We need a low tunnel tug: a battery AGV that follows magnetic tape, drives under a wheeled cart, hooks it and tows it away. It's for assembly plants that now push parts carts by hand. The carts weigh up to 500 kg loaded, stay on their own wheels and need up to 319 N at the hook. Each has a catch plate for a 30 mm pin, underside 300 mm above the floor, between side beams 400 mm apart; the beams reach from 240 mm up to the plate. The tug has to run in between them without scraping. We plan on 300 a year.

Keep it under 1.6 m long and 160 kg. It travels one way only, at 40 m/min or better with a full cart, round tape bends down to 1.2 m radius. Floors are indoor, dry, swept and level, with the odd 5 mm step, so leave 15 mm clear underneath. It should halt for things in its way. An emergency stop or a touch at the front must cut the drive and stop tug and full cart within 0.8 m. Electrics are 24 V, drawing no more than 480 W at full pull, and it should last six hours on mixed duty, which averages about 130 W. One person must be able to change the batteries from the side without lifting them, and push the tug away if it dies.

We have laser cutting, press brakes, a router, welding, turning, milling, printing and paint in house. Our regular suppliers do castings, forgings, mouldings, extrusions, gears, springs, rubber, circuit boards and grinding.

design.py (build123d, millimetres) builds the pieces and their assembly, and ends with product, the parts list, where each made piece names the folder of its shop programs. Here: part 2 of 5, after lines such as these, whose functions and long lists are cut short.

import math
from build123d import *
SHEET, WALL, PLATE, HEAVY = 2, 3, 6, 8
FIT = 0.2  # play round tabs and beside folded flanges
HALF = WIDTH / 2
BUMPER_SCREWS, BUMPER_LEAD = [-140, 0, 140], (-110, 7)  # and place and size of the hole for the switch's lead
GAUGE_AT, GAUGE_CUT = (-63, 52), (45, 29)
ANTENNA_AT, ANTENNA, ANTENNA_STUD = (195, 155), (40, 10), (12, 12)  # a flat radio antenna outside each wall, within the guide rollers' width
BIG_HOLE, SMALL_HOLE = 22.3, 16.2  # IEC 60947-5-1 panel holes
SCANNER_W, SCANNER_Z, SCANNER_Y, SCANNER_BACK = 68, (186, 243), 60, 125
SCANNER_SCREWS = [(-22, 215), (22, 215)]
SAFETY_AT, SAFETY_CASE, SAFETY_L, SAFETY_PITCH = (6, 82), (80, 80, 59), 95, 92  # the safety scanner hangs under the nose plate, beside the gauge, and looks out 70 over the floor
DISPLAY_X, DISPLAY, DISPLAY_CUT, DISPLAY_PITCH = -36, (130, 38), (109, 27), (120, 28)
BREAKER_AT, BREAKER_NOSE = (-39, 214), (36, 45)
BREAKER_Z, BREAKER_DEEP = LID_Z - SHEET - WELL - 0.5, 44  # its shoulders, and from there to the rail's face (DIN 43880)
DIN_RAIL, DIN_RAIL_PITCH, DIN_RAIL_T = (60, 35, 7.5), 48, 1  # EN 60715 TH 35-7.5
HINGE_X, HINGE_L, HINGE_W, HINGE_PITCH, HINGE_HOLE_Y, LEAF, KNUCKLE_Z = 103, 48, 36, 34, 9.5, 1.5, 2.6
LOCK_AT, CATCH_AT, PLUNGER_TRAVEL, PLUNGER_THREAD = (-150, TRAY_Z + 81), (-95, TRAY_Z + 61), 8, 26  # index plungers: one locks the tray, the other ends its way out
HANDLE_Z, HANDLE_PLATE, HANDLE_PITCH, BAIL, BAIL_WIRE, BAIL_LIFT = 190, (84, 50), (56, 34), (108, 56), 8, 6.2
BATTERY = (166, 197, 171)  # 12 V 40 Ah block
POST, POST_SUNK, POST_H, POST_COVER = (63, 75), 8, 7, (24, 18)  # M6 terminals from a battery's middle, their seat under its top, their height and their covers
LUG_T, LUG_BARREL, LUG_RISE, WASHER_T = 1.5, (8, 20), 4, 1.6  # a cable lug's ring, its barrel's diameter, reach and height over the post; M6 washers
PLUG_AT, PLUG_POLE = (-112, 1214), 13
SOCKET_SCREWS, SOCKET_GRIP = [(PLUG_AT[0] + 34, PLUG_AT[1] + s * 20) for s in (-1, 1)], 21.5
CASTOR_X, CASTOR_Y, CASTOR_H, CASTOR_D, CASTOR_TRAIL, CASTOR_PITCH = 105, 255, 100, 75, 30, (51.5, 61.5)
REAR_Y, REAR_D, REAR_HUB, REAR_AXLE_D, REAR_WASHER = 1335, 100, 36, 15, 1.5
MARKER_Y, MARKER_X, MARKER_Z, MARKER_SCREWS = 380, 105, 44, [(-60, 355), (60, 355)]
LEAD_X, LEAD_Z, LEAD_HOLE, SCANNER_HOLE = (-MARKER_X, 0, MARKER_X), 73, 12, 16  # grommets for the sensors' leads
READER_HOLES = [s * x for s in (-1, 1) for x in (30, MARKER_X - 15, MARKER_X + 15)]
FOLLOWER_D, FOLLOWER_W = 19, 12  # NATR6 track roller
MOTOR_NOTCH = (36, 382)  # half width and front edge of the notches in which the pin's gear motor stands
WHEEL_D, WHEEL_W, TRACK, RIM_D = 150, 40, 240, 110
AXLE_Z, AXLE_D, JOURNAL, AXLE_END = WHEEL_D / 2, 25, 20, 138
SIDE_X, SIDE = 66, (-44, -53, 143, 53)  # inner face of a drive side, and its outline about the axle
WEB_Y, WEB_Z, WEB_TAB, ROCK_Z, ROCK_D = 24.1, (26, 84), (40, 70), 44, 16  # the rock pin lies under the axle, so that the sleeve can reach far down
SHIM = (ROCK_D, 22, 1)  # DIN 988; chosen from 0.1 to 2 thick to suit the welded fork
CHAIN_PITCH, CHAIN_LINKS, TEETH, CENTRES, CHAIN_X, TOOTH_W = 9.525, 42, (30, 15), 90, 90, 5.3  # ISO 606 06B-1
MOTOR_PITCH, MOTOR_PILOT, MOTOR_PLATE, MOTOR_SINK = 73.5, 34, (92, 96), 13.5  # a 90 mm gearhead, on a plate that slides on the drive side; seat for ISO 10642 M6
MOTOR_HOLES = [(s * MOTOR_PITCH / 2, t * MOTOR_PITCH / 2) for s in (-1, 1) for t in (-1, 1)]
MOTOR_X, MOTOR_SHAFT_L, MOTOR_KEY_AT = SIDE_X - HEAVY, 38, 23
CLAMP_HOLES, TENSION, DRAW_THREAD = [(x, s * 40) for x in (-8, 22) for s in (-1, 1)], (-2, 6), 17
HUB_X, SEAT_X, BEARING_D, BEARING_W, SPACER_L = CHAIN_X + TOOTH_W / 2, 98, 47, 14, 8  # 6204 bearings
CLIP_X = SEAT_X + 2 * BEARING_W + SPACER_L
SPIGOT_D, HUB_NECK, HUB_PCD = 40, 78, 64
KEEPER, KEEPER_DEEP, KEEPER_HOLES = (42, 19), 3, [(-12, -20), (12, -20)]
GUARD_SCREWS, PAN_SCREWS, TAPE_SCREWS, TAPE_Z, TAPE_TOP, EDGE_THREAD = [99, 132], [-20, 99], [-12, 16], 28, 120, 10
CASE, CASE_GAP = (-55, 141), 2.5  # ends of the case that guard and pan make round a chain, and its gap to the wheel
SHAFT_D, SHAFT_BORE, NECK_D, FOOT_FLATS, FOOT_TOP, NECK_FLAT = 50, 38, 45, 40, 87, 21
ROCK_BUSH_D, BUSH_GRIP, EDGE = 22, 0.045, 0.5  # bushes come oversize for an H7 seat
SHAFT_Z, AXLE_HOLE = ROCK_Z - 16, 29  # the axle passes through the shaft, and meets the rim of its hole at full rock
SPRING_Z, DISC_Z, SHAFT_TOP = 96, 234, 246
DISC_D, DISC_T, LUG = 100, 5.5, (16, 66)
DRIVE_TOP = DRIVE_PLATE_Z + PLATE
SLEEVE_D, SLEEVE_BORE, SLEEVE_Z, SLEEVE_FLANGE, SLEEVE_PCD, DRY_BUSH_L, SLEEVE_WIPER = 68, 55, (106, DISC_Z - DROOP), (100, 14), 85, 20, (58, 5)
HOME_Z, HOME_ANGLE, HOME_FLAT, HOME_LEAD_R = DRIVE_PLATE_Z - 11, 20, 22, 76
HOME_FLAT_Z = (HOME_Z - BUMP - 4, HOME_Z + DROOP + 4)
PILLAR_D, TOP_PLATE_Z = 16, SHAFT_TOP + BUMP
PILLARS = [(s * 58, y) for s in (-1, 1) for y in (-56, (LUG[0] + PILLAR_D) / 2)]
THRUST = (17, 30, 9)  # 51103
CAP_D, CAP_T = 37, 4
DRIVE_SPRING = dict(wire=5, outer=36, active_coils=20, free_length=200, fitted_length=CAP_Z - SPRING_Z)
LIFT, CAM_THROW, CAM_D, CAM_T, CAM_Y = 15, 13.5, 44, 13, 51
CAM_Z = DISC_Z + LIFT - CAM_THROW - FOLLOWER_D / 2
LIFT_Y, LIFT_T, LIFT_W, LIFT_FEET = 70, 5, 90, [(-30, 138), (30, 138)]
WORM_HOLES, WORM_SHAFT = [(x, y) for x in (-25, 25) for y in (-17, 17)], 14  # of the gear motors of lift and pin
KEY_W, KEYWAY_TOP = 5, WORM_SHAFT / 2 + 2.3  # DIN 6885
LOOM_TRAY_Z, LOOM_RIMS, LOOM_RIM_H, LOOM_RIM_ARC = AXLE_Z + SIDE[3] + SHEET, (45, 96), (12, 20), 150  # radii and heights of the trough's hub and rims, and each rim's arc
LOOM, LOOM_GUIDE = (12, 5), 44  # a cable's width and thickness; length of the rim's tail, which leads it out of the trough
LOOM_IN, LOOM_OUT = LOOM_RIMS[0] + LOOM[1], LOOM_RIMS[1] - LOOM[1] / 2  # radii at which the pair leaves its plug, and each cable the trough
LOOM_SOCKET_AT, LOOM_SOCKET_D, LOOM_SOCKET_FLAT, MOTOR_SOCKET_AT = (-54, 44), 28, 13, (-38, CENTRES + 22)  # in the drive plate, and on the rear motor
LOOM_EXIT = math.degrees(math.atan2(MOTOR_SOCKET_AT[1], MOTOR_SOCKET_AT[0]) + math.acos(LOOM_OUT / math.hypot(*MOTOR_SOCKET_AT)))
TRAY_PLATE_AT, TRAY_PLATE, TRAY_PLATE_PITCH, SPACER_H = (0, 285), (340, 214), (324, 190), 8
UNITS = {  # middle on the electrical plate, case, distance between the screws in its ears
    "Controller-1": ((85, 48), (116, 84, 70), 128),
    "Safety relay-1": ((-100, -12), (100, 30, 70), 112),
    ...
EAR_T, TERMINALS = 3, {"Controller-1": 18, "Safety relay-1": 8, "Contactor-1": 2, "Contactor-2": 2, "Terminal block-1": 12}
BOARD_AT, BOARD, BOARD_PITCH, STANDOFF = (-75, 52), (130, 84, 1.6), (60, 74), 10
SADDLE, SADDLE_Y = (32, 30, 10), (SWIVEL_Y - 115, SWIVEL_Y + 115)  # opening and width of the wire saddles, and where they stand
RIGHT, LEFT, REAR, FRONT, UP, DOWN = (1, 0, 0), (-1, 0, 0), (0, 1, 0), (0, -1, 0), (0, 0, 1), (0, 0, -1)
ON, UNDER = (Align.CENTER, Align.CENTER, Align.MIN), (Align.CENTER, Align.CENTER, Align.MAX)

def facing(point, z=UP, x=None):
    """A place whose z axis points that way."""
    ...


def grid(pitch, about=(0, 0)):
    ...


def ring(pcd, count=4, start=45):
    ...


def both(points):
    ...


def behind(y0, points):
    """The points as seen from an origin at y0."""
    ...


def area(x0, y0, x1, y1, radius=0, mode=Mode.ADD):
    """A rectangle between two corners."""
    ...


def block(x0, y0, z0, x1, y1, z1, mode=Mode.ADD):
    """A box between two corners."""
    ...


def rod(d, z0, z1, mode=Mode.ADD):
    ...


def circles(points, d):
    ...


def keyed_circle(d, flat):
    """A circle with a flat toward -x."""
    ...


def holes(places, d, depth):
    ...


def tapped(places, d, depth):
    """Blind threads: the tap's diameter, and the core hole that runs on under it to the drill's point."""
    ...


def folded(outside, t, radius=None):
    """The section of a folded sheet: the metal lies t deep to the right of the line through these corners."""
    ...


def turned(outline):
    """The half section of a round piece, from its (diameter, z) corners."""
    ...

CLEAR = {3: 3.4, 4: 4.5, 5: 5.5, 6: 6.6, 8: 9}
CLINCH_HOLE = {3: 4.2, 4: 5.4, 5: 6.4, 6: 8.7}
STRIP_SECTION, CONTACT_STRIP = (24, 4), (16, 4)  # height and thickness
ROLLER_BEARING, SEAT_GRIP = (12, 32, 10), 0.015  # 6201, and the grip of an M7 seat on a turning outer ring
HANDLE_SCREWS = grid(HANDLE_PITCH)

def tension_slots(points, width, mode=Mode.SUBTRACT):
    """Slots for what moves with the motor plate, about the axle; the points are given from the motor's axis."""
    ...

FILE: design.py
def make_drive_side():  # about the axle; x toward its motor
    with BuildPart() as side:
        with BuildSketch():
            area(*SIDE, 6)
            circles([(0, 0)], AXLE_D)
            circles(KEEPER_HOLES, 5)
            with Locations(*both([(WEB_Y + HEAVY / 2, sum(WEB_TAB) / 2 - AXLE_Z)])):  # the webs' tabs
                Rectangle(HEAVY + FIT, WEB_TAB[1] - WEB_TAB[0] + FIT, mode=Mode.SUBTRACT)
            tension_slots([(0, 0)], 37)
            tension_slots(CLAMP_HOLES, CLEAR[6])
        extrude(amount=HEAVY)
        tapped([facing((x, SIDE[3], HEAVY / 2), REAR) for x in GUARD_SCREWS], 4, EDGE_THREAD)
        tapped([facing((x, SIDE[1], HEAVY / 2), FRONT) for x in PAN_SCREWS], 4, EDGE_THREAD)
        tapped([facing((SIDE[2], y, HEAVY / 2), RIGHT) for y in TAPE_SCREWS], 4, EDGE_THREAD)
    return side.part


def make_motor_plate():  # about the motor's axis, the gearhead on z = 0; the draw screw goes into its edge
    with BuildPart() as plate:
        with BuildSketch():
            RectangleRounded(*MOTOR_PLATE, 6)
            circles([(0, 0)], MOTOR_PILOT + FIT)
            circles(CLAMP_HOLES, 6)
        extrude(amount=HEAVY)
        with Locations(*[(x, y, HEAVY) for x, y in MOTOR_HOLES]):
            CounterSinkHole(CLEAR[6] / 2, MOTOR_SINK / 2, HEAVY, 90)
        tapped([facing((MOTOR_PLATE[0] / 2, 0, HEAVY / 2), RIGHT)], 4, DRAW_THREAD)
    return plate.part


def make_tension_lug():  # about the rear draw screw, which bears on it; in front the tape bracket does that
    with BuildPart() as lug:
        with BuildSketch():
            area(-HEAVY - 7, TAPE_SCREWS[0] - 7, 8, TAPE_SCREWS[1] + 7, 3)
            circles([(0, 0), *[(-HEAVY, y) for y in TAPE_SCREWS]], CLEAR[4])
        extrude(amount=WALL)
    return lug.part


def make_drive_web():  # about the rock pin
    with BuildPart() as web:
        with BuildSketch():
            area(-SIDE_X, WEB_Z[0] - ROCK_Z, SIDE_X, WEB_Z[1] - ROCK_Z)
            area(-SIDE_X - HEAVY, WEB_TAB[0] - ROCK_Z, SIDE_X + HEAVY, WEB_TAB[1] - ROCK_Z)
            circles([(0, 0)], ROCK_D)
        extrude(amount=HEAVY)
    return web.part


AXLE_SHANK = AXLE_D - 0.05
AXLE_HALF = [(AXLE_SHANK, SEAT_X - 0.5), (AXLE_SHANK - 1, SEAT_X), (JOURNAL, SEAT_X), (JOURNAL, CLIP_X), (19, CLIP_X), (19, CLIP_X + 1.3), (JOURNAL, CLIP_X + 1.3), (JOURNAL, AXLE_END - 0.8), (JOURNAL - 1.6, AXLE_END), (0, AXLE_END)]
AXLE_OUTLINE = [(d, -z) for d, z in AXLE_HALF[::-1]] + AXLE_HALF
KEEPER_SLOT = (SIDE_X + HEAVY - FIT, SIDE_X + HEAVY + WALL + 1.8)


def make_axle():  # grooves for DIN 471 rings, slots for the keepers
    with BuildPart() as axle:
        revolve(turned(AXLE_OUTLINE), Axis.Z)
        for s in (-1, 1):
            block(-AXLE_D, -AXLE_D, s * KEEPER_SLOT[0], AXLE_D, KEEPER_DEEP - AXLE_D / 2, s * KEEPER_SLOT[1], Mode.SUBTRACT)
    return axle.part


def make_axle_keeper():  # about the axle
    top = KEEPER_DEEP - AXLE_D / 2 - 0.1
    with BuildPart() as keeper:
        with BuildSketch():
            area(-KEEPER[0] / 2, top - KEEPER[1], KEEPER[0] / 2, top, 2)
            circles(KEEPER_HOLES, CLEAR[5])
        extrude(amount=WALL)
    return keeper.part


TYRE_GRIP, BAND_D, SEAT_D = 0.2, RIM_D + 6, BEARING_D - SEAT_GRIP  # press fits of the tyre's steel band and of the bearings
RIM_X = ((TRACK - WHEEL_W) / 2, (TRACK + WHEEL_W) / 2)
HUB_OUTLINE = [(d, x - HUB_X) for d, x in [(28, HUB_X - 5), (SPIGOT_D - 1.05, HUB_X - 5), (SPIGOT_D - 0.05, HUB_X - 4.5), (SPIGOT_D - 0.05, HUB_X), (HUB_NECK, HUB_X), (HUB_NECK, RIM_X[0]), (RIM_D - 2, RIM_X[0]), (RIM_D + TYRE_GRIP, RIM_X[0] + 1),
               (RIM_D + TYRE_GRIP, RIM_X[1] - 1), (RIM_D - 2, RIM_X[1]), (BEARING_D + 2, RIM_X[1]), (SEAT_D, RIM_X[1] - 1), (SEAT_D, CLIP_X + 1.85), (49.5, CLIP_X + 1.85), (49.5, CLIP_X), (SEAT_D, CLIP_X),
               (SEAT_D, SEAT_X), (41, SEAT_X), (41, SEAT_X - 1.5), (28, SEAT_X - 1.5)]]
HUB_THREAD = 12


def make_wheel_hub():  # the sprocket's seat at z = 0; groove for a DIN 472 ring
    with BuildPart() as hub:
        revolve(turned(HUB_OUTLINE), Axis.Z)
        tapped([facing((x, y, 0), DOWN) for x, y in ring(HUB_PCD)], 6, HUB_THREAD)
    return hub.part


SPACER_OUTLINE = [(41, 0), (46.2, 0), (46.8, 0.3), (46.8, SPACER_L - 0.3), (46.2, SPACER_L), (41, SPACER_L)]


def make_bearing_spacer():
    with BuildPart() as spacer:
        revolve(turned(SPACER_OUTLINE), Axis.Z)
    return spacer.part


CASE_OUT = RIM_X[0] - CASE_GAP - SIDE_X


def make_chain_pan():  # closes the chain's case below and at both ends
    top, bottom = SIDE[3] - 0.5, SIDE[1] - SHEET
    with BuildPart() as pan:
        with BuildSketch(Plane.XY.offset(HEAVY + 0.5)):
            add(folded([(CASE[1], top), (CASE[1], bottom), (CASE[0], bottom), (CASE[0], top)], SHEET))
        extrude(amount=CASE_OUT - HEAVY - 0.5)
        block(CASE[0] + 3 * SHEET, bottom, -4, CASE[1] - 3 * SHEET, SIDE[1], CASE_OUT)
        holes([facing((x, bottom, HEAVY / 2), FRONT) for x in PAN_SCREWS], CLEAR[4], SHEET)
    return pan.part


def make_chain_guard():  # about the axle, like the drive side that it lies on; its skirt follows the tyre
    top, skirt, start = SIDE[3] + SHEET, RIM_X[0] + SHEET - SIDE_X, 62
    with BuildPart() as guard:
        with BuildSketch(Plane.YZ.offset(start)):
            add(folded([(SIDE[1] - SHEET, skirt), (top, skirt), (top, -4)], SHEET))
        extrude(amount=CASE[1] - start)
        rod(WHEEL_D + 10, skirt - SHEET, skirt, Mode.SUBTRACT)
        with BuildSketch(Plane.XY.offset(skirt)):  # a key reaches the clamp screws from the side arch, a finger does not reach the chain
            tension_slots(CLAMP_HOLES, 11, Mode.ADD)
        extrude(amount=-SHEET, mode=Mode.SUBTRACT)
        block(CASE[0], SIDE[3], -4, start, top, CASE_OUT)
        holes([facing((x, top, HEAVY / 2), REAR) for x in GUARD_SCREWS], CLEAR[4], SHEET)
    return guard.part


TAPE_SENSOR = (110, 17, 18)  # its corners swing within the body's width
TAPE_HOLES = both([(40, TAPE_SENSOR[2] / 2)])


def make_tape_bracket():  # y up from its lower edge; of steel, it screens the sensor from motor and brake; slots set the sensor's height
    half, axle = SIDE_X + HEAVY + 4, AXLE_Z - TAPE_Z
    with BuildPart() as bracket:
        with BuildSketch():
            area(-half, 0, half, TAPE_TOP - TAPE_Z, 4)
            circles(TAPE_HOLES, CLEAR[4])
            with Locations((HEAVY / 2 - SIDE_X, axle), *[(-SIDE_X - HEAVY / 2, axle + z) for z in TAPE_SCREWS]):  # for the draw screw and its own two
                SlotCenterToCenter(6, CLEAR[4], rotation=90, mode=Mode.SUBTRACT)
        extrude(amount=WALL)
    return bracket.part


LOOM_TRAY_SCREWS = [(s * (SIDE_X + HEAVY / 2), s * GUARD_SCREWS[0]) for s in (-1, 1)]
LOOM_EXITS = [Rot(0, 0, LOOM_EXIT + turn) for turn in (180, 0)]


def make_loom_tray():  # about the swivel: the floor of the trough, with an ear for each screw
    inner, outer = LOOM_RIMS
    with BuildPart() as tray:
        with BuildSketch():
            Circle(outer + SHEET)
            with Locations(*LOOM_EXITS):
                area(0, -LOOM_GUIDE, outer + SHEET, 0)
            with Locations(*[Rot(0, 0, math.degrees(math.atan2(y, x))) for x, y in LOOM_TRAY_SCREWS]):
                area(0, -8, math.hypot(*LOOM_TRAY_SCREWS[0]) + 8, 8, 5)
            circles([(0, 0)], 2 * (inner - SHEET))
            circles(LOOM_TRAY_SCREWS, CLEAR[4])
        extrude(amount=SHEET)
    return tray.part


def make_loom_rim():  # about the swivel; it stands higher than the tyres, and its straight tail leads a cable to its motor
    r = LOOM_RIMS[1]
    with BuildPart() as rim:
        with BuildSketch(Plane.XZ):
            area(r, 0, r + SHEET, LOOM_RIM_H[1])
        revolve(axis=Axis.Z, revolution_arc=LOOM_RIM_ARC)
        block(r, -LOOM_GUIDE, 0, r + SHEET, 0, LOOM_RIM_H[1])
    return rim.part


def make_loom_hub():  # keeps the cables off the sleeve, and from bending tighter than it
    return tube(2 * (LOOM_RIMS[0] - SHEET), 2 * LOOM_RIMS[0], LOOM_RIM_H[0])


SHAFT_FIT = SHAFT_D - 0.04
DISC_GROOVE = DISC_Z + DISC_T + 0.05
SHAFT_OUTLINE = [(d, z - ROCK_Z) for d, z in [(0, SHAFT_Z), (SHAFT_FIT - 2 * EDGE, SHAFT_Z), (SHAFT_FIT, SHAFT_Z + EDGE), (SHAFT_FIT, DISC_Z - 1), (SHAFT_FIT - 1, DISC_Z), (NECK_D, DISC_Z), (NECK_D, DISC_GROOVE), (42.5, DISC_GROOVE),
                 (42.5, DISC_GROOVE + 1.85), (NECK_D, DISC_GROOVE + 1.85), (NECK_D, SHAFT_TOP - EDGE), (NECK_D - 2 * EDGE, SHAFT_TOP), (SHAFT_BORE + 2 * EDGE, SHAFT_TOP), (SHAFT_BORE, SHAFT_TOP - EDGE), (SHAFT_BORE, SPRING_Z), (0, SPRING_Z)]]


def make_swivel_shaft():  # about the rock pin; groove for a DIN 471 ring
    with BuildPart() as shaft:
        revolve(turned(SHAFT_OUTLINE), Axis.Z)
        for s in (-1, 1):
            block(-SHAFT_D, s * FOOT_FLATS / 2, SHAFT_Z - ROCK_Z, SHAFT_D, s * SHAFT_D, FOOT_TOP - ROCK_Z, Mode.SUBTRACT)
        block(-SHAFT_D, -NECK_FLAT, DISC_Z - ROCK_Z, SHAFT_D, -SHAFT_D, SHAFT_TOP - ROCK_Z, Mode.SUBTRACT)  # keys the disc
        block(-SHAFT_D, -HOME_FLAT, HOME_FLAT_Z[0] - ROCK_Z, SHAFT_D, -SHAFT_D, HOME_FLAT_Z[1] - ROCK_Z, Mode.SUBTRACT)  # for the switches; it never enters a bush
        holes([facing((0, 0, AXLE_Z - ROCK_Z), RIGHT)], AXLE_HOLE, SHAFT_D)
        with Locations(*[facing((0, s * FOOT_FLATS / 2, 0), (0, s, 0)) for s in (-1, 1)]):
            CounterSinkHole(ROCK_BUSH_D / 2, ROCK_BUSH_D / 2 + EDGE, FOOT_FLATS / 2, 90)
    return shaft.part


ROCK_GRIP = 2 * (WEB_Y + HEAVY) + SHIM[2] + FIT
ROCK_OUTLINE = [(0, -4), (21, -4), (22, -3.5), (22, 0), (ROCK_D - 0.04, 0), (ROCK_D - 0.04, ROCK_GRIP), (15.2, ROCK_GRIP), (15.2, ROCK_GRIP + 1.1), (ROCK_D - 0.04, ROCK_GRIP + 1.1), (ROCK_D - 0.04, ROCK_GRIP + 3), (ROCK_D - 2.04, ROCK_GRIP + 4), (0, ROCK_GRIP + 4)]


def make_rock_pin():  # groove for a DIN 471 ring
    with BuildPart() as pin:
        revolve(turned(ROCK_OUTLINE), Axis.Z)
    return pin.part


WIPER_Z = SLEEVE_Z[0] + SLEEVE_WIPER[1]
SLEEVE_OUTLINE = [(d, z - DRIVE_TOP) for d, z in [(SLEEVE_WIPER[0], SLEEVE_Z[0]), (SLEEVE_D - 2, SLEEVE_Z[0]), (SLEEVE_D, SLEEVE_Z[0] + 1), (SLEEVE_D, DRIVE_TOP), (SLEEVE_FLANGE[0], DRIVE_TOP), (SLEEVE_FLANGE[0], DRIVE_TOP + SLEEVE_FLANGE[1] - 1),
                  (SLEEVE_FLANGE[0] - 2, DRIVE_TOP + SLEEVE_FLANGE[1]), (SLEEVE_D, DRIVE_TOP + SLEEVE_FLANGE[1]), (SLEEVE_D, SLEEVE_Z[1] - 1), (SLEEVE_D - 2, SLEEVE_Z[1]), (SLEEVE_BORE + 1, SLEEVE_Z[1]), (SLEEVE_BORE, SLEEVE_Z[1] - 1),
                  (SLEEVE_BORE, WIPER_Z + 1), (SLEEVE_BORE + 1, WIPER_Z), (SLEEVE_WIPER[0], WIPER_Z)]]
HOME_WAYS = [Vector(FRONT).rotate(Axis.Z, s * HOME_ANGLE) for s in (-1, 1)]


def radial(way, r, z):
    """A place whose z axis points outward that way."""
    return facing(way * r + (0, 0, z), way, Vector(UP).cross(way))


def make_swivel_sleeve():  # the flange's seat at z = 0
    with BuildPart() as sleeve:
        revolve(turned(SLEEVE_OUTLINE), Axis.Z)
        holes(ring(SLEEVE_PCD), CLEAR[6], SLEEVE_FLANGE[1])
        holes([radial(way, SLEEVE_D / 2, HOME_Z - DRIVE_TOP) for way in HOME_WAYS], 8, (SLEEVE_D - SHAFT_D) / 2)
    return sleeve.part


def make_lift_disc():  # its lug meets the rear pillars at full swivel; the flat in its bore keys it; both faces are ground
    with BuildPart() as disc:
        with BuildSketch():
            Circle(DISC_D / 2)
            area(-LUG[0] / 2, -LUG[1], LUG[0] / 2, 0, 2)
            circles([(0, 0)], NECK_D + FIT)
            area(-NECK_D / 2, -NECK_FLAT - FIT / 2, NECK_D / 2, -NECK_D / 2 - 1)
        extrude(amount=DISC_T)
    return disc.part


def make_drive_spring():
    with BuildPart() as spring:
        rod(DRIVE_SPRING["outer"], 0, DRIVE_SPRING["fitted_length"])
        rod(DRIVE_SPRING["outer"] - 2 * DRIVE_SPRING["wire"], 0, DRIVE_SPRING["fitted_length"], Mode.SUBTRACT)
    return spring.part


CAP_STEM = THRUST[0] + 0.01  # k5
CAP_OUTLINE = [(0, -6), (23, -6), (25, -5), (25, 0), (CAP_D, 0), (CAP_D, CAP_T - 1), (CAP_D - 2, CAP_T), (CAP_STEM, CAP_T), (CAP_STEM, CAP_T + THRUST[2] + PLATE - 1), (CAP_STEM - 2, CAP_T + THRUST[2] + PLATE), (0, CAP_T + THRUST[2] + PLATE)]


def make_spring_cap():  # its stem centres the thrust bearing and runs in the top plate
    with BuildPart() as cap:
        revolve(turned(CAP_OUTLINE), Axis.Z)
    return cap.part


PILLAR_L, PILLAR_THREADS = TOP_PLATE_Z - DRIVE_TOP, (13, 46)  # at full droop the upper bolts still hold when the spring is free


def make_pillar():
    with BuildPart() as pillar:
        rod(PILLAR_D, 0, PILLAR_L)
        chamfer(pillar.edges().filter_by(GeomType.CIRCLE), EDGE)
        tapped([facing((0, 0, 0), DOWN)], 8, PILLAR_THREADS[0])
        tapped([facing((0, 0, PILLAR_L))], 8, PILLAR_THREADS[1])
    return pillar.part


def make_top_plate():  # about the swivel; it rises between the ledges' ears and through the hatch as its bolts let the spring down
    (x0, y0), (x1, y1) = PILLARS[0], PILLARS[3]
    with BuildPart() as plate:
        with BuildSketch():
            area(x0 - 12, y0 - 12, x1 + 12, y1 + 14, 8)
            circles(PILLARS, CLEAR[8])
            circles([(0, 0)], THRUST[0] + 0.3)
        extrude(amount=PLATE)
    return plate.part


def make_lift_bracket():  # about its heel under the motor's face
    high = CAM_Z - DRIVE_TOP
    with BuildPart() as bracket:
        with BuildSketch(Plane.YZ):
            add(folded([(LIFT_FEET[0][1] + 12 - LIFT_Y, 0), (-LIFT_T, 0), (-LIFT_T, high + 30)], LIFT_T))
        extrude(amount=LIFT_W / 2, both=True)
        holes(behind(LIFT_Y, LIFT_FEET), CLEAR[6], LIFT_T)
        holes([facing((0, 0, high), FRONT)], 24, LIFT_T)
        holes([facing((x, 0, high + z), FRONT) for x, z in WORM_HOLES], CLEAR[5], LIFT_T)
    return bracket.part


CAM_OUTLINE = [(WORM_SHAFT + 1, 0), (CAM_D - 1, 0), (CAM_D, EDGE), (CAM_D, CAM_T - EDGE), (CAM_D - 1, CAM_T), (WORM_SHAFT + 1, CAM_T), (WORM_SHAFT, CAM_T - EDGE), (WORM_SHAFT, EDGE)]


def make_lift_cam():  # the keyway toward x, the roller opposite
    with BuildPart() as cam:
        revolve(turned(CAM_OUTLINE), Axis.Z)
        block(0, -KEY_W / 2, 0, KEYWAY_TOP, KEY_W / 2, CAM_T, Mode.SUBTRACT)
        holes([(-CAM_THROW, 0)], 6, CAM_T)
        holes([facing((CAM_D / 2, 0, CAM_T / 2), RIGHT)], 5, CAM_D / 2 - WORM_SHAFT / 2)
    return cam.part


# ======== Electrical pieces

UNIT_SCREWS = [(x + s * pitch / 2, y) for (x, y), _, pitch in UNITS.values() for s in (-1, 1)]
BOARD_HOLES = [(k * BOARD_PITCH[0], s * BOARD_PITCH[1] / 2) for k in (-1, 0, 1) for s in (-1, 1)]
STANDOFFS = [(BOARD_AT[0] + x, BOARD_AT[1] + y) for x, y in BOARD_HOLES]


def make_electrical_plate():
    with BuildPart() as plate:
        with BuildSketch():
            RectangleRounded(*TRAY_PLATE, 5)
            area(-MOTOR_NOTCH[0], MOTOR_NOTCH[1] - TRAY_PLATE_AT[1], MOTOR_NOTCH[0], TRAY_PLATE[1], 4, Mode.SUBTRACT)
            circles(grid(TRAY_PLATE_PITCH), CLEAR[5])
            circles(STANDOFFS, CLINCH_HOLE[3])
            circles(UNIT_SCREWS, CLINCH_HOLE[4])
        extrude(amount=SHEET)
    return plate.part


def make_relay_board():
    with BuildPart() as board:
        with BuildSketch():
            RectangleRounded(BOARD[0], BOARD[1], 3)
            circles(BOARD_HOLES, 3.2)
        extrude(amount=BOARD[2])
    return board.part


def make_marker_bracket():  # about its upper rear edge
    with BuildPart() as bracket:
        with BuildSketch(Plane.YZ):
            add(folded([(-38, 0), (0, 0), (0, MARKER_Z - 12 - CASTOR_H)], WALL, 4))
        extrude(amount=MARKER_X + 30, both=True)
        holes(behind(MARKER_Y, MARKER_SCREWS), CLEAR[5], WALL)
        holes([facing((x, 0, MARKER_Z - CASTOR_H), REAR) for x in READER_HOLES], CLEAR[4], WALL)
        holes([facing((x, 0, LEAD_Z - CASTOR_H), REAR) for x in LEAD_X], LEAD_HOLE, WALL)
    return bracket.part


# ======== Bought: fasteners

def shank(d, length, top=0):
    rod(d, top, 0.6 - length)
    with Locations((0, 0, -length)):
        Cone(d / 2 - 0.6, d / 2, 0.6, align=ON)


def key_socket(across, top, deep):
    with BuildSketch(Plane.XY.offset(top), mode=Mode.PRIVATE) as hexagon:
        RegularPolygon(across / 2, 6, major_radius=False)
    return extrude(hexagon.sketch, amount=-deep, mode=Mode.SUBTRACT)


def cap_screw(d, length):  # ISO 4762
    head, key = {4: (7, 3), 5: (8.5, 4), 6: (10, 5)}[d]
    with BuildPart() as screw:
        rod(head, 0, d)
        chamfer(screw.edges().group_by(Axis.Z)[-1], 0.08 * d)
        shank(d, length)
        key_socket(key, d, 0.55 * d)
    return screw.part


def button_screw(d, length):  # ISO 7380
    head, key, high = {3: 5.7, 4: 7.6, 5: 9.5, 6: 10.5, 8: 14}[d], {3: 2, 4: 2.5, 5: 3, 6: 4, 8: 5}[d], 0.55 * d
    with BuildPart() as screw:
        with BuildSketch(Plane.XZ):
            with BuildLine():
                Polyline((0.62 * key, high), (0, high), (0, 0), (head / 2, 0), (head / 2, 0.15 * high))
                RadiusArc((head / 2, 0.15 * high), (0.62 * key, high), -0.6 * head)
            make_face()
        revolve(axis=Axis.Z)
        shank(d, length)
        key_socket(key, high, 0.6 * high)
    return screw.part


def sunk_screw(d, length):  # ISO 10642
    head, high, key = 2.24 * d, 0.62 * d, {4: 2.5, 6: 4}[d]
    with BuildPart() as screw:
        Cone(d / 2, head / 2, high, align=UNDER)
        shank(d, length, -high)
        key_socket(key, 0, 0.4 * d)
    return screw.part


def hex_bolt(d, length):  # ISO 4017
    across, high = {6: (10, 4), 8: (13, 5.3)}[d]
    with BuildPart() as bolt:
        with BuildSketch():
            RegularPolygon(across / 2, 6, major_radius=False)
        extrude(amount=high)
        shank(d, length)
    return bolt.part


def set_screw(d, length):  # ISO 4026
    with BuildPart() as screw:
        shank(d, length)
        key_socket(d / 2, 0, 0.5 * d)
    return screw.part


def threaded_rod(d, length):  # DIN 976
    with BuildPart() as part:
        shank(d, length)
    return part.part


def hex_nut(d, across, high):
    with BuildPart() as nut:
        with BuildSketch():
            RegularPolygon(across / 2, 6, major_radius=False)
            Circle(d / 2, mode=Mode.SUBTRACT)
        extrude(amount=high)
    return nut.part


def tube(bore, outside, high):
    """Washers, spacers, plain bushes and bearing rings."""
    with BuildPart() as part:
        rod(outside, 0, high)
        rod(bore, 0, high, Mode.SUBTRACT)
    return part.part


def clinch_nut(d):
    body, high = {3: (6.3, 1.5), 4: (7.9, 2), 5: (8.7, 2), 6: (11, 4)}[d]
    with BuildPart() as nut:
        rod(body, 0, high)
        rod(CLINCH_HOLE[d], -0.9, 0)
        rod(d, -0.9, high, Mode.SUBTRACT)
    return nut.part


def make_shoulder_screw():  # ISO 7379 8 x 25
    with BuildPart() as screw:
        rod(13, 25, 30.5)
        rod(8, 0, 25)
        rod(4.58, -2.6, 0)
        shank(6, 11, -2.6)
        key_socket(4, 30.5, 3.3)
    return screw.part


def shaft_circlip(groove, t, width, lug, gap):  # DIN 471
    inner = groove / 2
    with BuildPart() as clip:
        with BuildSketch():
            with Locations((0, 0.2 * width)):
                Circle(inner + 0.8 * width)
            area(-gap / 2 - 4, -0.6 * inner, gap / 2 + 4, -inner - lug)
            Circle(inner + lug, mode=Mode.INTERSECT)
            Circle(inner, mode=Mode.SUBTRACT)
            area(-gap / 2, 0, gap / 2, -inner - 2 * lug, mode=Mode.SUBTRACT)
            circles(both([(gap / 2 + 2, 0.6 - inner - lug / 2)]), 1.7)
        extrude(amount=t)
    return clip.part


def bore_circlip(groove):  # DIN 472 47 x 1.75
    outer = groove / 2
    with BuildPart() as clip:
        with BuildSketch():
            Circle(outer)
            with Locations((0, -0.9)):
                Circle(outer - 3.5, mode=Mode.SUBTRACT)
            area(-9, -outer, 9, 6.4 - outer)
            Circle(outer, mode=Mode.INTERSECT)
            area(-3.6, 0, 3.6, -groove, mode=Mode.SUBTRACT)
            circles(both([(6.2, 4.2 - outer)]), 2.5)
        extrude(amount=1.75)
    return clip.part


def parallel_key(length):  # DIN 6885 A 5 x 5
    with BuildPart() as key:
        with BuildSketch():
            SlotOverall(length, KEY_W)
        extrude(amount=KEY_W)
    return key.part


def grommet(hole, bore, wall):
    with BuildPart() as ring_:
        revolve(turned([(bore, 2), (hole + 4, 2), (hole + 5, 0), (hole, 0), (hole, -wall), (hole + 2, -wall), (hole - 1, -wall - 2.5), (bore, -wall - 2.5)]), Axis.Z)
    return ring_.part


def make_lead_bush():  # rubber, squeezed in its hole
    outside = BUMPER_LEAD[1] + 0.4
    with BuildPart() as bush:
        revolve(turned([(4.4, 1.5), (11, 1.5), (11, 0), (outside, 0), (outside, -8), (4.4, -8)]), Axis.Z)
    return bush.part

def make_wire_saddle():  # its foot on z = 0; the looms run along y
    wide, deep, long = SADDLE
    with BuildPart() as saddle:
        with BuildSketch(Plane.XZ):
            area(-wide / 2 - 2, 0, wide / 2 + 2, deep + 4, 1)
            area(-wide / 2, 2, wide / 2, deep + 2, 2, Mode.SUBTRACT)
            area(-1, deep, 1, deep + 4, mode=Mode.SUBTRACT)  # the arms spring apart for a cable
        extrude(amount=long / 2, both=True)
        block(-wide / 2, -1.5 * long, 0, wide / 2, 1.5 * long, 2)
    return saddle.part


def make_hinge_leaf():  # the screwed leaf, with the outer knuckles and the pin
    with BuildPart() as leaf:
        block(-HINGE_L / 2, 0.5, 0, HINGE_L / 2, HINGE_W / 2, LEAF)
        block(-8.2, 0, 0, 8.2, 6, LEAF, Mode.SUBTRACT)
        with Locations(facing((0, 0, KNUCKLE_Z), RIGHT)):
            rod(5, 8.2, HINGE_L / 2)
            rod(5, -8.2, -HINGE_L / 2)
            rod(2.4, -9, 9)
        holes(both([(HINGE_PITCH / 2, HINGE_HOLE_Y)]), CLEAR[5], LEAF)
    return leaf.part


def make_hinge_flap():  # the welded leaf
    with BuildPart() as flap:
        block(-HINGE_L / 2, -KNUCKLE_Z - 0.1, 0, HINGE_L / 2, -HINGE_W / 2, LEAF)
        block(-8, -0.5, 0, 8, -3, LEAF)
        with Locations(facing((0, 0, KNUCKLE_Z), RIGHT)):
            rod(5, -8, 8)
            rod(2.5, -9, 9, Mode.SUBTRACT)
    return flap.part


def make_plunger_body():  # M16 x 1.5
    with BuildPart() as body:
        rod(16, -PLUNGER_THREAD, 0)
        chamfer(body.edges().group_by(Axis.Z)[0], 0.9)
        with BuildSketch():
            RegularPolygon(19 / 2, 6, major_radius=False)
        extrude(amount=8)
        rod(8.06, -PLUNGER_THREAD, 8, Mode.SUBTRACT)
    return body.part


def make_plunger_pin():
    tip = -PLUNGER_THREAD - PLUNGER_TRAVEL
    with BuildPart() as pin:
        revolve(turned([(0, tip), (6.8, tip), (8, tip + 0.6), (8, 8.3), (19, 8.3), (19, 19), (31, 25), (31, 37.3), (0, 37.3)]), Axis.Z)
        fillet(pin.edges().group_by(Axis.Z)[-1], 7)
    return pin.part


def make_handle_plate():  # about its hinge, y upward
    with BuildPart() as plate:
        with BuildSketch():
            RectangleRounded(*HANDLE_PLATE, 5)
            circles(HANDLE_SCREWS, CLEAR[5])
        extrude(amount=SHEET)
        with Locations(facing((0, 0, BAIL_LIFT), RIGHT)):
            rod(2 * BAIL_LIFT, -HANDLE_PLATE[0] / 2, HANDLE_PLATE[0] / 2)
            rod(BAIL_WIRE + FIT, -HANDLE_PLATE[0] / 2, HANDLE_PLATE[0] / 2, Mode.SUBTRACT)
    return plate.part


def make_handle_bail():
    with BuildSketch(Plane.XY.offset(BAIL_LIFT)) as loop:
        area(-BAIL[0] / 2, -BAIL[1], BAIL[0] / 2, 0, 11)
    with BuildPart() as bail:
        with BuildSketch(Plane((0, 0, BAIL_LIFT), z_dir=RIGHT)):
            Circle(BAIL_WIRE / 2)
        sweep(path=loop.sketch.wire())
    return bail.part


# ======== Bought: bearings and wheels

def make_rock_bush():
    with BuildPart() as bush:
        revolve(turned([(ROCK_D, 3), (28, 3), (28, 0), (ROCK_BUSH_D + BUSH_GRIP, 0), (ROCK_BUSH_D + BUSH_GRIP, -13), (ROCK_D, -13)]), Axis.Z)
    return bush.part


def make_thrust_washer():  # 51103: the housing washer
    return tube(18, THRUST[1], 3)


def make_thrust_race():  # the shaft washer with its caged balls
    with BuildPart() as race:
        rod(THRUST[1] - 0.2, 0, 3)
        rod(28, 3.6, 5.4)
        with PolarLocations(11.75, 13):
            rod(3.5, 3, 6)
        rod(THRUST[0], 0, 6, Mode.SUBTRACT)
    return race.part


def follower_part(half):
    """A ring of the NATR6 track roller from the outline of its lower half; its seat is at z = 0."""
    with BuildPart() as part:
        revolve(turned(half + [(d, FOLLOWER_W - z) for d, z in half[::-1]]), Axis.Z)
    return part.part


def make_follower_race():  # the inner ring with its side washers
    return follower_part([(6, 0), (15, 0), (15, 1.3), (11, 1.3)])


def make_follower_ring():
    return follower_part([(11.06, 1.55), (15.5, 1.55), (15.5, 0.5), (FOLLOWER_D, 0.5)])


def make_castor_top():  # the castor trails toward +y
    with BuildPart() as top:
        with BuildSketch():
            RectangleRounded(67, 77, 6)
            circles(grid(CASTOR_PITCH), 8.2)
        extrude(amount=-2.5)
        revolve(turned([(0, -2.5), (36, -2.5), (46, -6.5), (10, -6.5), (10, -14.2), (15, -14.2), (10, -16.5), (0, -16.5)]), Axis.Z)  # upper race and king pin
    return top.part


def make_castor_fork():
    axle = CASTOR_D / 2 - CASTOR_H
    with BuildPart() as fork:
        with BuildSketch(Plane.YZ):
            Polygon((-25, -11.5), (-25, -20), (CASTOR_TRAIL - 9, axle - 8), (CASTOR_TRAIL + 10, axle - 8), (CASTOR_TRAIL + 10, axle + 4), (25, -11.5), align=None)
        extrude(amount=18.5, both=True)
        block(-16, -50, -CASTOR_H, 16, 50, -14, Mode.SUBTRACT)
        rod(48, -11.5, -6.7)  # lower race
        rod(10.2, -15, 0, Mode.SUBTRACT)
        with Locations(facing((0, CASTOR_TRAIL, axle), RIGHT)):
            rod(8, -18.5, 18.5)
            rod(13, 18.5, 23.5)
            rod(13, -18.5, -23.5)
    return fork.part


def support_wheel(d, width, hub, bore):
    half = [(bore, hub / 2), (bore + 12, hub / 2), (bore + 12, 0.2 * width), (0.7 * d, 0.2 * width), (0.7 * d, width / 2), (d, width / 2)]
    with BuildPart() as wheel:
        revolve(turned([(r, -z) for r, z in half] + half[::-1]), Axis.Z)
        fillet(wheel.edges().filter_by(GeomType.CIRCLE).group_by(SortBy.RADIUS)[-1], 0.18 * width)
    return wheel.part


def make_castor_wheel():
    return support_wheel(CASTOR_D, 25, 31.6, 8.2)


def make_rear_wheel():
    return support_wheel(REAR_D, 32, REAR_HUB - 1, 21.1)


def make_tyre():  # the tread, vulcanised on its band
    with BuildPart() as tyre:
        rod(WHEEL_D, 0, WHEEL_W)
        fillet(tyre.edges().filter_by(GeomType.CIRCLE), 4)
        rod(BAND_D, 0, WHEEL_W, Mode.SUBTRACT)
    return tyre.part


# ======== Bought: chain drive and motors

CHAIN_ROLLER = 6.35
PITCH_R = [CHAIN_PITCH / 2 / math.sin(math.pi / n) for n in TEETH]
LEAN = math.degrees(math.asin((PITCH_R[0] - PITCH_R[1]) / CENTRES))
RUN = CENTRES * math.cos(math.radians(LEAN)) / CHAIN_PITCH  # of a straight, in pitches
WHEEL_PHASE, MOTOR_PHASE = 90 - LEAN, 90 - LEAN - (math.ceil(RUN) - RUN - 1) * 360 / TEETH[1]  # where a tooth gap points


def sprocket_teeth(n):
    r, seat = CHAIN_PITCH / 2 / math.sin(math.pi / n), CHAIN_ROLLER / 2 + 0.15
    with BuildSketch(mode=Mode.PRIVATE) as teeth:
        Circle(r + 1.9)
        with PolarLocations(r, n):
            Circle(seat, mode=Mode.SUBTRACT)
            Polygon((-1.4, -3), (3, -5.1), (3, 5.1), (-1.4, 3), align=None, mode=Mode.SUBTRACT)
    return teeth.sketch


def make_wheel_sprocket():
    with BuildPart() as sprocket:
        extrude(sprocket_teeth(TEETH[0]), TOOTH_W / 2, both=True)
        holes([(0, 0)], SPIGOT_D, TOOTH_W)
        holes(ring(HUB_PCD), CLEAR[6], TOOTH_W)
    return sprocket.part


def make_motor_sprocket():  # its hub toward -z
    with BuildPart() as sprocket:
        extrude(sprocket_teeth(TEETH[1]), TOOTH_W / 2, both=True)
        rod(34, TOOTH_W / 2 - 25, 0)
        holes([(0, 0)], 15, 25)
        block(0, -KEY_W / 2, -25, 9.8, KEY_W / 2, 25, Mode.SUBTRACT)
        holes([facing((17, 0, -10), RIGHT)], 5, 9)
    return sprocket.part


def make_chain():  # the wheel's axis at the origin, the motor's on x
    wrap, way = TEETH[1] * (0.5 - LEAN / 180), Vector(1, 0).rotate(Axis.Z, -LEAN)
    big, small, pins = Vector(0, PITCH_R[0]), Vector(0, PITCH_R[1]), []
    for k in range(CHAIN_LINKS):
        if k < RUN:
            pins.append(big.rotate(Axis.Z, -LEAN) + way * k * CHAIN_PITCH)
        elif k < RUN + wrap:
            pins.append(Vector(CENTRES, 0) + small.rotate(Axis.Z, -LEAN - (k - RUN) * 360 / TEETH[1]))
        elif k < 2 * RUN + wrap:
            pins.append(Vector(CENTRES, 0) - small.rotate(Axis.Z, LEAN) - Vector(way.X, -way.Y) * (k - RUN - wrap) * CHAIN_PITCH)
        else:
            pins.append(-big.rotate(Axis.Z, LEAN - (k - 2 * RUN - wrap) * 360 / TEETH[0]))
    links = [Location((p + q) / 2, (0, 0, math.degrees(math.atan2(q.Y - p.Y, q.X - p.X)))) for p, q in zip(pins, pins[1:] + pins[:1])]
    with BuildPart() as chain:
        for places, z in ((links[::2], 3.6), (links[1::2], 5.1)):  # inner and outer plates
            with BuildSketch(Plane.XY.offset(z), Plane.XY.offset(-z)):
                with Locations(*places):
                    SlotCenterToCenter(CHAIN_PITCH, 8.2)
            extrude(amount=0.6, both=True)
        with Locations(*pins):
            Cylinder(CHAIN_ROLLER / 2, 6.2)
            Cylinder(1.64, 13.5)
    return chain.part


GEARHEAD_L, MOTOR_L, BRAKE_L, BRAKE_D = 58, 57, 32, 60
BRAKE_END = -GEARHEAD_L - MOTOR_L - BRAKE_L
MOTOR_SOCKET = facing((MOTOR_SOCKET_AT[1] - CENTRES, 54, MOTOR_SOCKET_AT[0] - MOTOR_X), REAR) * Rot(0, 0, LOOM_EXIT)  # its mouth on the motor, x toward the cable that arrives
LEVER_HUB, LEVER_FLAT, RELEASE_Z = 9, 7, BRAKE_END - 3  # the lever's hub is the cam of the release switch


def make_gearhead():  # the mounting face at z = 0
    with BuildPart() as head:
        with BuildSketch():
            RectangleRounded(90, 90, 8)
        extrude(amount=-GEARHEAD_L)
        rod(MOTOR_PILOT, 0, 1)
        holes([(0, 0)], 15.1, 30)
        holes(MOTOR_HOLES, 6, 16)
    return head.part


def make_wheel_motor():
    with BuildPart() as motor:
        with BuildSketch(Plane.XY.offset(-GEARHEAD_L)):
            RectangleRounded(90, 90, 8)
        extrude(amount=-8)
        with BuildSketch(Plane.XY.offset(-GEARHEAD_L - 8)) as stack:
            Rectangle(86, 86)
            chamfer(stack.vertices(), 14)
        extrude(amount=8 - MOTOR_L)
        x, y, z = MOTOR_SOCKET.position
        block(x - 12, 36, z - 12, x + 12, y, z + 12)  # one keyed socket for motor, Hall sensors, brake and release switch
        extrude(keyed_circle(16.2, 7.1).moved(MOTOR_SOCKET), -9, mode=Mode.SUBTRACT)
    return motor.part


def make_wheel_brake():
    with BuildPart() as brake:
        rod(BRAKE_D, BRAKE_END + BRAKE_L, BRAKE_END)
        fillet(brake.edges().group_by(Axis.Z)[0], 4)
        rod(10.1, BRAKE_END, BRAKE_END + 8, Mode.SUBTRACT)
    return brake.part


def make_brake_lever():  # a quarter turn frees the brake, and the lever latches there; its hub then holds the release switch open
    with BuildPart() as lever:
        with BuildSketch(Plane.XY.offset(BRAKE_END - 0.2)):
            Circle(LEVER_HUB)
            area(-LEVER_HUB, -LEVER_FLAT, LEVER_HUB, -2 * LEVER_HUB, mode=Mode.SUBTRACT)
            area(-5, 0, 5, 32, 4)
        extrude(amount=-5.5)
        rod(10, BRAKE_END - 1, BRAKE_END + 7.8)
    return lever.part


def make_release_switch():  # on the brake's end face, under the lever
    with BuildPart() as switch:
        block(-10, -23, BRAKE_END - 6.5, 10, -11, BRAKE_END)
        holes([facing((0, -11, RELEASE_Z), REAR)], 3.1, 10)
    return switch.part


def make_release_plunger():
    with BuildPart() as plunger:
        with Locations(facing((0, -LEVER_FLAT, RELEASE_Z), REAR)):
            rod(3, -11, 0)
        fillet(plunger.edges().group_by(Axis.Y)[-1], 1.2)
    return plunger.part


def keyed_shaft(d, out, key_at, key_l):
    with BuildPart() as shaft:
        rod(d, -29.8, out)
        chamfer(shaft.edges().group_by(Axis.Z)[-1], EDGE)
        with BuildSketch(facing((d / 2 - 3, 0, key_at), RIGHT, UP)):
            SlotOverall(key_l, KEY_W)
        extrude(amount=KEY_W, mode=Mode.SUBTRACT)
    return shaft.part


def make_wheel_motor_shaft():
    return keyed_shaft(15, MOTOR_SHAFT_L, MOTOR_KEY_AT, 20)


WORM_BOX, WORM_CAN = (70, 56, 52), (50, 90)


def make_worm_gearbox():  # the mounting face at z = 0, the motor toward +x
    with BuildPart() as box:
        with BuildSketch():
            RectangleRounded(WORM_BOX[0], WORM_BOX[1], 3)
        extrude(amount=-WORM_BOX[2])
        rod(23, 0, 1)
        holes([(0, 0)], WORM_SHAFT + 0.1, 30)
        holes(WORM_HOLES, 5, 10)
    return box.part


def make_worm_motor():
    d, length = WORM_CAN
    with BuildPart() as can:
        with Locations(facing((WORM_BOX[0] / 2, 0, -WORM_BOX[2] / 2), RIGHT)):
            rod(d, 0, length)
            fillet(can.faces().sort_by(Axis.X)[-1].edges(), 2)
            rod(0.4 * d, length, length + 2.5)  # rear bearing
    return can.part


WORM_KEY_AT = LIFT_Y - CAM_Y - CAM_T / 2 - 1


def make_worm_shaft():
    return keyed_shaft(WORM_SHAFT, LIFT_Y - CAM_Y - 0.5, WORM_KEY_AT, 12)


# ======== Bought: controls; the panel's face is z = 0

def bezel(d, high, cap, barrel, deep, square=False):
    with BuildPart() as body:
        with BuildSketch():
            RectangleRounded(d, d, 1.5) if square else Circle(d / 2)
        extrude(amount=high)
        chamfer(body.edges().group_by(Axis.Z)[-1], 0.04 * d)
        rod(barrel, -deep, 0)
        if cap:
            rod(cap + 0.3, 1, high, Mode.SUBTRACT)
    return body.part


def button_cap(d, z0, z1):
    with BuildPart() as cap:
        rod(d, z0, z1)
        fillet(cap.edges().group_by(Axis.Z)[-1], 0.06 * d)
    return cap.part


def ring_nut(d):
    with BuildPart() as nut:
        with BuildSketch():
            Circle(0.61 * d)
            circles(ring(1.24 * d, 8), 0.08 * d)
            circles([(0, 0)], d)
        extrude(amount=5)
    return nut.part


def make_contact_block():  # clips on the end of a 22 mm barrel
    with BuildPart() as contacts:
        block(-15, -15, -24, 15, 15, -14)
        rod(22.1, -18, -14, Mode.SUBTRACT)
        for x in (-5, 5):
            block(x - 4.8, -19, -50, x + 4.8, 19, -24)
        holes([(x, y, -50) for x, y in grid((10, 26))], 6, 2)  # terminal screws
    return contacts.part


STOP_TRAVEL = 5


def make_stop_head():
    with BuildPart() as head:
        rod(40, 32, 46)
        fillet(head.edges().group_by(Axis.Z)[-1], 8)
        rod(20, 1 + STOP_TRAVEL, 32)
        with Locations((0, 0, 46)):
            with PolarLocations(7.5, 3):
                Box(1.5, 8, 1.2, mode=Mode.SUBTRACT)  # grips for the twist release
    return head.part


def make_key():  # the lock's barrel with the key in it, the ring and the spare key that hangs on it
    with BuildPart() as key:
        rod(19, 1, 11)
        with BuildSketch(Plane.YZ):
            area(-4, 10, 4, 20)
            area(-10, 18, 10, 37, 6)
        extrude(amount=1, both=True)
        with Locations((0, -6, 33)):
            rod(18, -0.7, 0.7)
            rod(15, -0.7, 0.7, Mode.SUBTRACT)
        with BuildSketch(Plane.XZ.offset(14)):
            area(-10, 30, 10, 46, 6)
            area(8, 35, 18, 41, 1)
        extrude(amount=1, both=True)
    return key.part


def make_square_lens():
    with BuildPart() as lens:
        with BuildSketch(Plane.XY.offset(5)):
            RectangleRounded(15, 15, 1)
        extrude(amount=3)
    return lens.part


def make_mode_lever():
    with BuildPart() as lever:
        rod(7, 5, 8)
        with Locations(Location((0, 0, 6.5), (20, 0, 0))):
            Cone(1.3, 1.8, 13, align=ON)
    return lever.part


def make_button_guard():
    with BuildPart() as guard:
        block(-9.9, -11.5, 0, 9.9, 11.5, 13)
        block(-9.2, -10.8, 1, 9.2, 12, 13, Mode.SUBTRACT)
        holes([(0, 0)], SMALL_HOLE, 1)
    return guard.part


def make_beacon_base():
    with BuildPart() as base:
        revolve(turned([(0, -14), (16, -14), (16, 0), (25, 0), (25, 26), (28, 31), (0, 31)]), Axis.Z)
    return base.part


def make_beacon_lens():
    with BuildPart() as lens:
        revolve(turned([(0, 31), (28, 31), (28, 42), (27, 43), (28, 44), (28, 55), (0, 55)]), Axis.Z)
    return lens.part


def make_beacon_top():
    with BuildPart() as top:
        revolve(turned([(0, 55), (28, 55), (28, 66), (26.5, 67), (26.5, 88), (28, 89), (28, 93), (25, 96), (9, 96), (9, 95), (0, 95)]), Axis.Z)
    return top.part


def barbs(x, z0, z1, length):
    """Two catches on the sides at +-x, which ramp from z1 to their face at z0."""
    with BuildSketch(Plane.XZ, mode=Mode.PRIVATE) as section:
        Polygon((x - 1, z0), (x + 0.6, z0), (x, z1), (x - 1, z1), align=None)
        mirror(about=Plane.YZ)
    return extrude(section.sketch, length / 2, dir=REAR, both=True)


GAUGE_WINDOWS = {"red": (2, -9, 21, 13), "green": (-23, -9, -14, 13)}


def make_gauge():
    x, y = GAUGE_CUT[0] / 2 - 0.1, GAUGE_CUT[1] / 2 - 0.1
    with BuildPart() as gauge:
        block(-25, -17, 0, 25, 17, 1.5)
        block(-x, -y, -24, x, y, 0)
        barbs(x, -SHEET, -SHEET - 4, 10)
        for x0, y0, x1, y1 in GAUGE_WINDOWS.values():
            block(x0, y0, 0.7, x1, y1, 1.5, Mode.SUBTRACT)
    return gauge.part


def gauge_window(x0, y0, x1, y1):
    with BuildPart() as window:
        block(x0, y0, 0.7, x1, y1, 1.5)
    return window.part


DIGITS, DISPLAY_KEYS = (-56, -10, -14, 10), [(-1.5 + 18.2 * k, -4) for k in range(4)]


def make_display():
    with BuildPart() as display:
        with BuildSketch():
            RectangleRounded(*DISPLAY, 3)
            circles(grid(DISPLAY_PITCH), CLEAR[3])
        extrude(amount=2)
        with BuildSketch():
            RectangleRounded(DISPLAY_CUT[0] - 1, DISPLAY_CUT[1] - 1, 1)
        extrude(amount=-10)
        block(DIGITS[0], DIGITS[1], 1, DIGITS[2], DIGITS[3], 2, Mode.SUBTRACT)
    return display.part


def make_display_digits():  # three seven-segment digits
    with BuildPart() as digits:
        block(DIGITS[0], DIGITS[1], 1, DIGITS[2], DIGITS[3], 1.6)
        with BuildSketch(Plane.XY.offset(1.6)):
            with Locations(((DIGITS[0] + DIGITS[2]) / 2, 0)):
                with GridLocations(13, 0, 3, 1):
                    RectangleRounded(9, 15, 1.5)
                with GridLocations(13, 6.6, 3, 2):
                    Rectangle(5.4, 4.8, mode=Mode.SUBTRACT)
        extrude(amount=0.4)
    return digits.part


def make_display_key():
    with BuildPart() as key:
        with BuildSketch():
            RectangleRounded(15, 10, 1)
        extrude(amount=1)
    return key.part


def make_breaker():  # its shoulders at z = 0; its foot clips on an EN 60715 rail
    x, y, rail, lip = BREAKER_NOSE[0] / 2, BREAKER_NOSE[1] / 2, DIN_RAIL[1] / 2, -BREAKER_DEEP - DIN_RAIL_T
    with BuildPart() as breaker:
        block(-x, -40, -50, x, 40, 0)
        block(-x, -y, 0, x, y, 6)
        with BuildSketch(Plane.YZ):  # the rail's channel, with a hook under each lip; one is a sprung slider
            Polygon((0, -BREAKER_DEEP), (rail + 0.1, -BREAKER_DEEP), (rail + 0.1, lip), (rail - 0.6, lip), (rail + 0.6, -50), (0, -50), align=None)
            mirror(about=Plane.YZ)
        extrude(amount=x, both=True, mode=Mode.SUBTRACT)
        block(-x + 2, -6, 3, x - 2, 16, 6, Mode.SUBTRACT)
        block(-0.3, -y, 5.5, 0.3, y, 6, Mode.SUBTRACT)  # between the poles
        holes([facing((px, py, -30), REAR) for px, py in grid((18, 80))], 8, 6)  # terminals
    return breaker.part


def make_din_rail():
    (long, wide, high), web = DIN_RAIL, 13.5
    with BuildPart() as rail:
        block(-long / 2, -wide / 2, high - DIN_RAIL_T, long / 2, wide / 2, high)
        block(-long / 2, -web, 0, long / 2, web, high)
        block(-long / 2, DIN_RAIL_T - web, DIN_RAIL_T, long / 2, web - DIN_RAIL_T, high, Mode.SUBTRACT)
        holes(both([(DIN_RAIL_PITCH / 2, 0)]), CLEAR[4], DIN_RAIL_T)
    return rail.part


def make_breaker_toggle():
    with BuildPart() as toggle:
        for s in (-1, 1):
            block(s * 2, 2, 3, s * 14.5, 10, 11)
        block(-3, 5, 8, 3, 8, 10)
    return toggle.part


SCANNER_NECK = 89  # where the head meets the body


def make_scanner_head():  # about the axis of its mirror, underside at z = 0
    high, back = SCANNER_Z[1] - SCANNER_Z[0], SCANNER_NECK - SCANNER_Y
    with BuildPart() as head:
        with BuildSketch():
            Circle(SCANNER_W / 2)
            area(-SCANNER_W / 2, 0, SCANNER_W / 2, SCANNER_W)
            area(-SCANNER_W, back, SCANNER_W, 2 * SCANNER_W, mode=Mode.SUBTRACT)
        extrude(amount=high)
        fillet(head.edges().filter_by(lambda e: e.center().Y < back - 1).filter_by(Axis.Z, reverse=True), 3)
        extrude(scanner_outline(SCANNER_W + 2, 32), 8, mode=Mode.SUBTRACT)
        extrude(scanner_outline(SCANNER_W - 4, 32), 8)
        extrude(scanner_outline(SCANNER_W - 11, high), -0.6, mode=Mode.SUBTRACT)
    return head.part


def scanner_outline(width, z):
    with BuildSketch(Plane.XY.offset(z), mode=Mode.PRIVATE) as outline:
        Circle(width / 2)
        area(-width / 2, 0, width / 2, width)
        area(-width, SCANNER_NECK - SCANNER_Y, width, 2 * width, mode=Mode.SUBTRACT)
    return outline.sketch


def make_scanner_ring():
    with BuildPart() as band:
        extrude(scanner_outline(SCANNER_W + 1, 32), 8)
        extrude(scanner_outline(SCANNER_W - 4, 32), 8, mode=Mode.SUBTRACT)
    return band.part


def make_scanner_cap():
    with BuildPart() as cap:
        extrude(scanner_outline(SCANNER_W - 11, SCANNER_Z[1] - SCANNER_Z[0]), -0.6)
    return cap.part


def make_scanner_body():
    back = SCANNER_BACK - SCANNER_Y
    with BuildPart() as body:
        block(-SCANNER_W / 2, SCANNER_NECK - SCANNER_Y, 0, SCANNER_W / 2, back, SCANNER_Z[1] - SCANNER_Z[0])
        fillet(body.edges().filter_by(Axis.Y), 3)
        holes([facing((x, back, z - SCANNER_Z[0]), REAR) for x, z in SCANNER_SCREWS], 4, 8)
    return body.part


def make_bumper_switch():
    with BuildPart() as switch:
        with BuildSketch(Plane.YZ):
            RectangleRounded(CONTACT_STRIP[1], CONTACT_STRIP[0], 1.5)
        extrude(amount=HALF - 12, both=True)
    return switch.part


def make_limit_switch():  # M8 inductive switch, its face at z = 0
    with BuildPart() as switch:
        rod(8, 0, 30)
        rod(6, 30, 34)
    return switch.part


def make_antenna():  # its seat on the wall at z = 0; the lead leaves through its stud
    with BuildPart() as antenna:
        rod(ANTENNA[0], 0, ANTENNA[1])
        fillet(antenna.edges().group_by(Axis.Z)[-1], 7)
        rod(ANTENNA_STUD[0], -ANTENNA_STUD[1], 0)
    return antenna.part


# ======== Bought: supply and control units

def cased_unit(case, pitch, terminals=0):
    """A case on z = 0 with an ear at each end of x, and rows of screw terminals along its top edges."""
    long, wide, high = case
    with BuildPart() as unit:
        with BuildSketch():
            RectangleRounded(long, wide, 3)
        extrude(amount=high)
        with BuildSketch():
            RectangleRounded(pitch + 12, min(wide, 30) - 8, 4)
            circles(both([(pitch / 2, 0)]), CLEAR[4])
        extrude(amount=EAR_T)
        if terminals:
            for s in (-1, 1):
                block(-long, s * (wide / 2 - 10), high - 8, long, s * wide, high, Mode.SUBTRACT)
            with Locations((0, 0, high - 8)):
                with GridLocations((long - 8) / terminals, wide - 10, terminals, 2):
                    Hole(2.5, 2)
    return unit.part


def plate_unit(name):
    return cased_unit(*UNITS[name][1:], TERMINALS.get(name, 0))


def make_safety_scanner():  # its foot at z = 0
    return cased_unit(SAFETY_CASE, SAFETY_PITCH)


def make_safety_window():  # it looks out at the middle of its height
    with BuildPart() as window:
        revolve(turned([(0, SAFETY_CASE[2]), (64, SAFETY_CASE[2]), (74, SAFETY_L - 4), (74, SAFETY_L), (0, SAFETY_L)]), Axis.Z)
    return window.part


def sensor_case(long, deep, high, screws):
    """Its back on y = 0, with threaded inserts."""
    with BuildPart() as case:
        block(-long / 2, -deep, -high / 2, long / 2, 0, high / 2)
        fillet(case.edges().filter_by(Axis.Z), 2)
        holes([facing((x, 0, 0), REAR) for x in screws], 4, 8)
    return case.part


POSTS, POST_TOP = [(POST[0], s * POST[1]) for s in (-1, 1)], BATTERY[2] - POST_SUNK + POST_H


def make_battery():
    long, wide, high = BATTERY
    with BuildPart() as battery:
        with BuildSketch():
            RectangleRounded(long - 2, wide - 2, 4)
        extrude(amount=high)
        for z0, z1 in ((0, 100), (high - 20, high)):  # the case's foot and the lid stand out
            with BuildSketch(Plane.XY.offset(z0)):
                RectangleRounded(long, wide, 5)
            extrude(amount=z1 - z0)
        block(-60, -80, high - 1, 40, 15, high, Mode.SUBTRACT)  # valve cover
        with Locations(*[(x, y, high - POST_SUNK) for x, y in POSTS]):
            Box(long - 2 * POST[0] + 2, wide - 2 * POST[1] + 2, POST_SUNK, align=ON, mode=Mode.SUBTRACT)
            rod(16, 0, POST_H)
        holes([(x, y, POST_TOP) for x, y in POSTS], 6, 10)
    return battery.part


def make_cable_lug():  # its ring on z = 0, its barrel toward x
    d, reach = LUG_BARREL
    with BuildPart() as lug:
        rod(12, 0, LUG_T)
        block(0, -3, 0, reach / 2 + 1, 3, LUG_T)
        with Locations(facing((0, 0, LUG_RISE), RIGHT)):
            rod(d, reach / 2, reach)
            rod(d - 2.6, reach / 2 + 2, reach, Mode.SUBTRACT)
        holes([(0, 0, LUG_T)], 6.4, LUG_T)
    return lug.part


def make_terminal_cover():  # rubber, stretched over the post; it covers bolt, spring washer, washer and lug, whose barrel lies in its snout
    (d, high), (barrel, reach) = POST_COVER, LUG_BARREL
    with BuildPart() as cover:
        rod(d, 0, high)
        block(0, -barrel / 2 - 2, POST_SUNK + 0.5, reach + 4, barrel / 2 + 2, high)
        fillet(cover.edges().group_by(Axis.Z)[-1], 1)
        rod(15.4, 0, high - 2, Mode.SUBTRACT)
        block(0, -barrel / 2 - 0.1, 0, reach + 4, barrel / 2 + 0.1, high - 2, Mode.SUBTRACT)
    return cover.part


PLUG = (54, 55, 25)


def make_battery_socket():  # its mouth at x = 0
    with BuildPart() as socket:
        block(0, -PLUG[1] / 2, 0, PLUG[0], PLUG[1] / 2, PLUG[2])
        fillet(socket.edges().filter_by(Axis.X), 3)
        block(0, -23, 4, 20, 23, 21, Mode.SUBTRACT)
        block(26, -3, PLUG[2] - 3, PLUG[0], 3, PLUG[2], Mode.SUBTRACT)
        holes([facing((PLUG[0], s * PLUG_POLE, 12), RIGHT) for s in (-1, 1)], 12, 6)
        with Locations(*[(x - PLUG_AT[0], y - PLUG_AT[1], PLUG[2]) for x, y in SOCKET_SCREWS]):
            CounterBoreHole(CLEAR[4] / 2, 4.2, PLUG[2] - SOCKET_GRIP, PLUG[2])
    return socket.part


def make_battery_plug():
    with BuildPart() as plug:
        block(-30, -PLUG[1] / 2, 0.5, 0, PLUG[1] / 2, PLUG[2])
        fillet(plug.edges().filter_by(Axis.X), 3)
        block(0, -23, 4, 20, 23, 21)
        block(-30, -3, PLUG[2] - 3, -8, 3, PLUG[2], Mode.SUBTRACT)
        holes([facing((-30, s * PLUG_POLE, 12), LEFT) for s in (-1, 1)], 12, 6)
    return plug.part


LOOM_SOCKET_L, LOOM_GLAND = 20, (math.sqrt(math.hypot(*LOOM_SOCKET_AT) ** 2 - LOOM_IN ** 2), -8)  # the barrel's length; where the loom leaves the plug
MOTOR_GLAND = (20, 9)  # where each cable enters its motor's plug


def make_loom_socket():  # its flange bears under the drive plate at z = 0; flats key it in the plate, and the plug in it
    with BuildPart() as socket:
        extrude(keyed_circle(LOOM_SOCKET_D, LOOM_SOCKET_FLAT), LOOM_SOCKET_L)
        rod(LOOM_SOCKET_D + 4, -2, 0)
        extrude(keyed_circle(22.2, 10.1).moved(Pos(0, 0, -2)), 14, mode=Mode.SUBTRACT)
    return socket.part


def make_loom_plug():  # angled and flat, with a push-pull latch; its hood toward +x is moulded over both cables
    (reach, z), (wide, thick) = LOOM_GLAND, LOOM
    with BuildPart() as plug:
        rod(LOOM_SOCKET_D + 2, z - wide / 2 - 1.5, -2)
        block(0, -thick - 2, z - wide / 2 - 1.5, reach, thick + 2, -2)
        block(LOOM_SOCKET_D / 2 + 3, -thick - 2, -2, reach, thick + 2, z + wide / 2 + 1.5)
        fillet(plug.edges().group_by(Axis.Z)[0], 2)
        extrude(keyed_circle(22, 10).moved(Pos(0, 0, -2)), 12)
    return plug.part
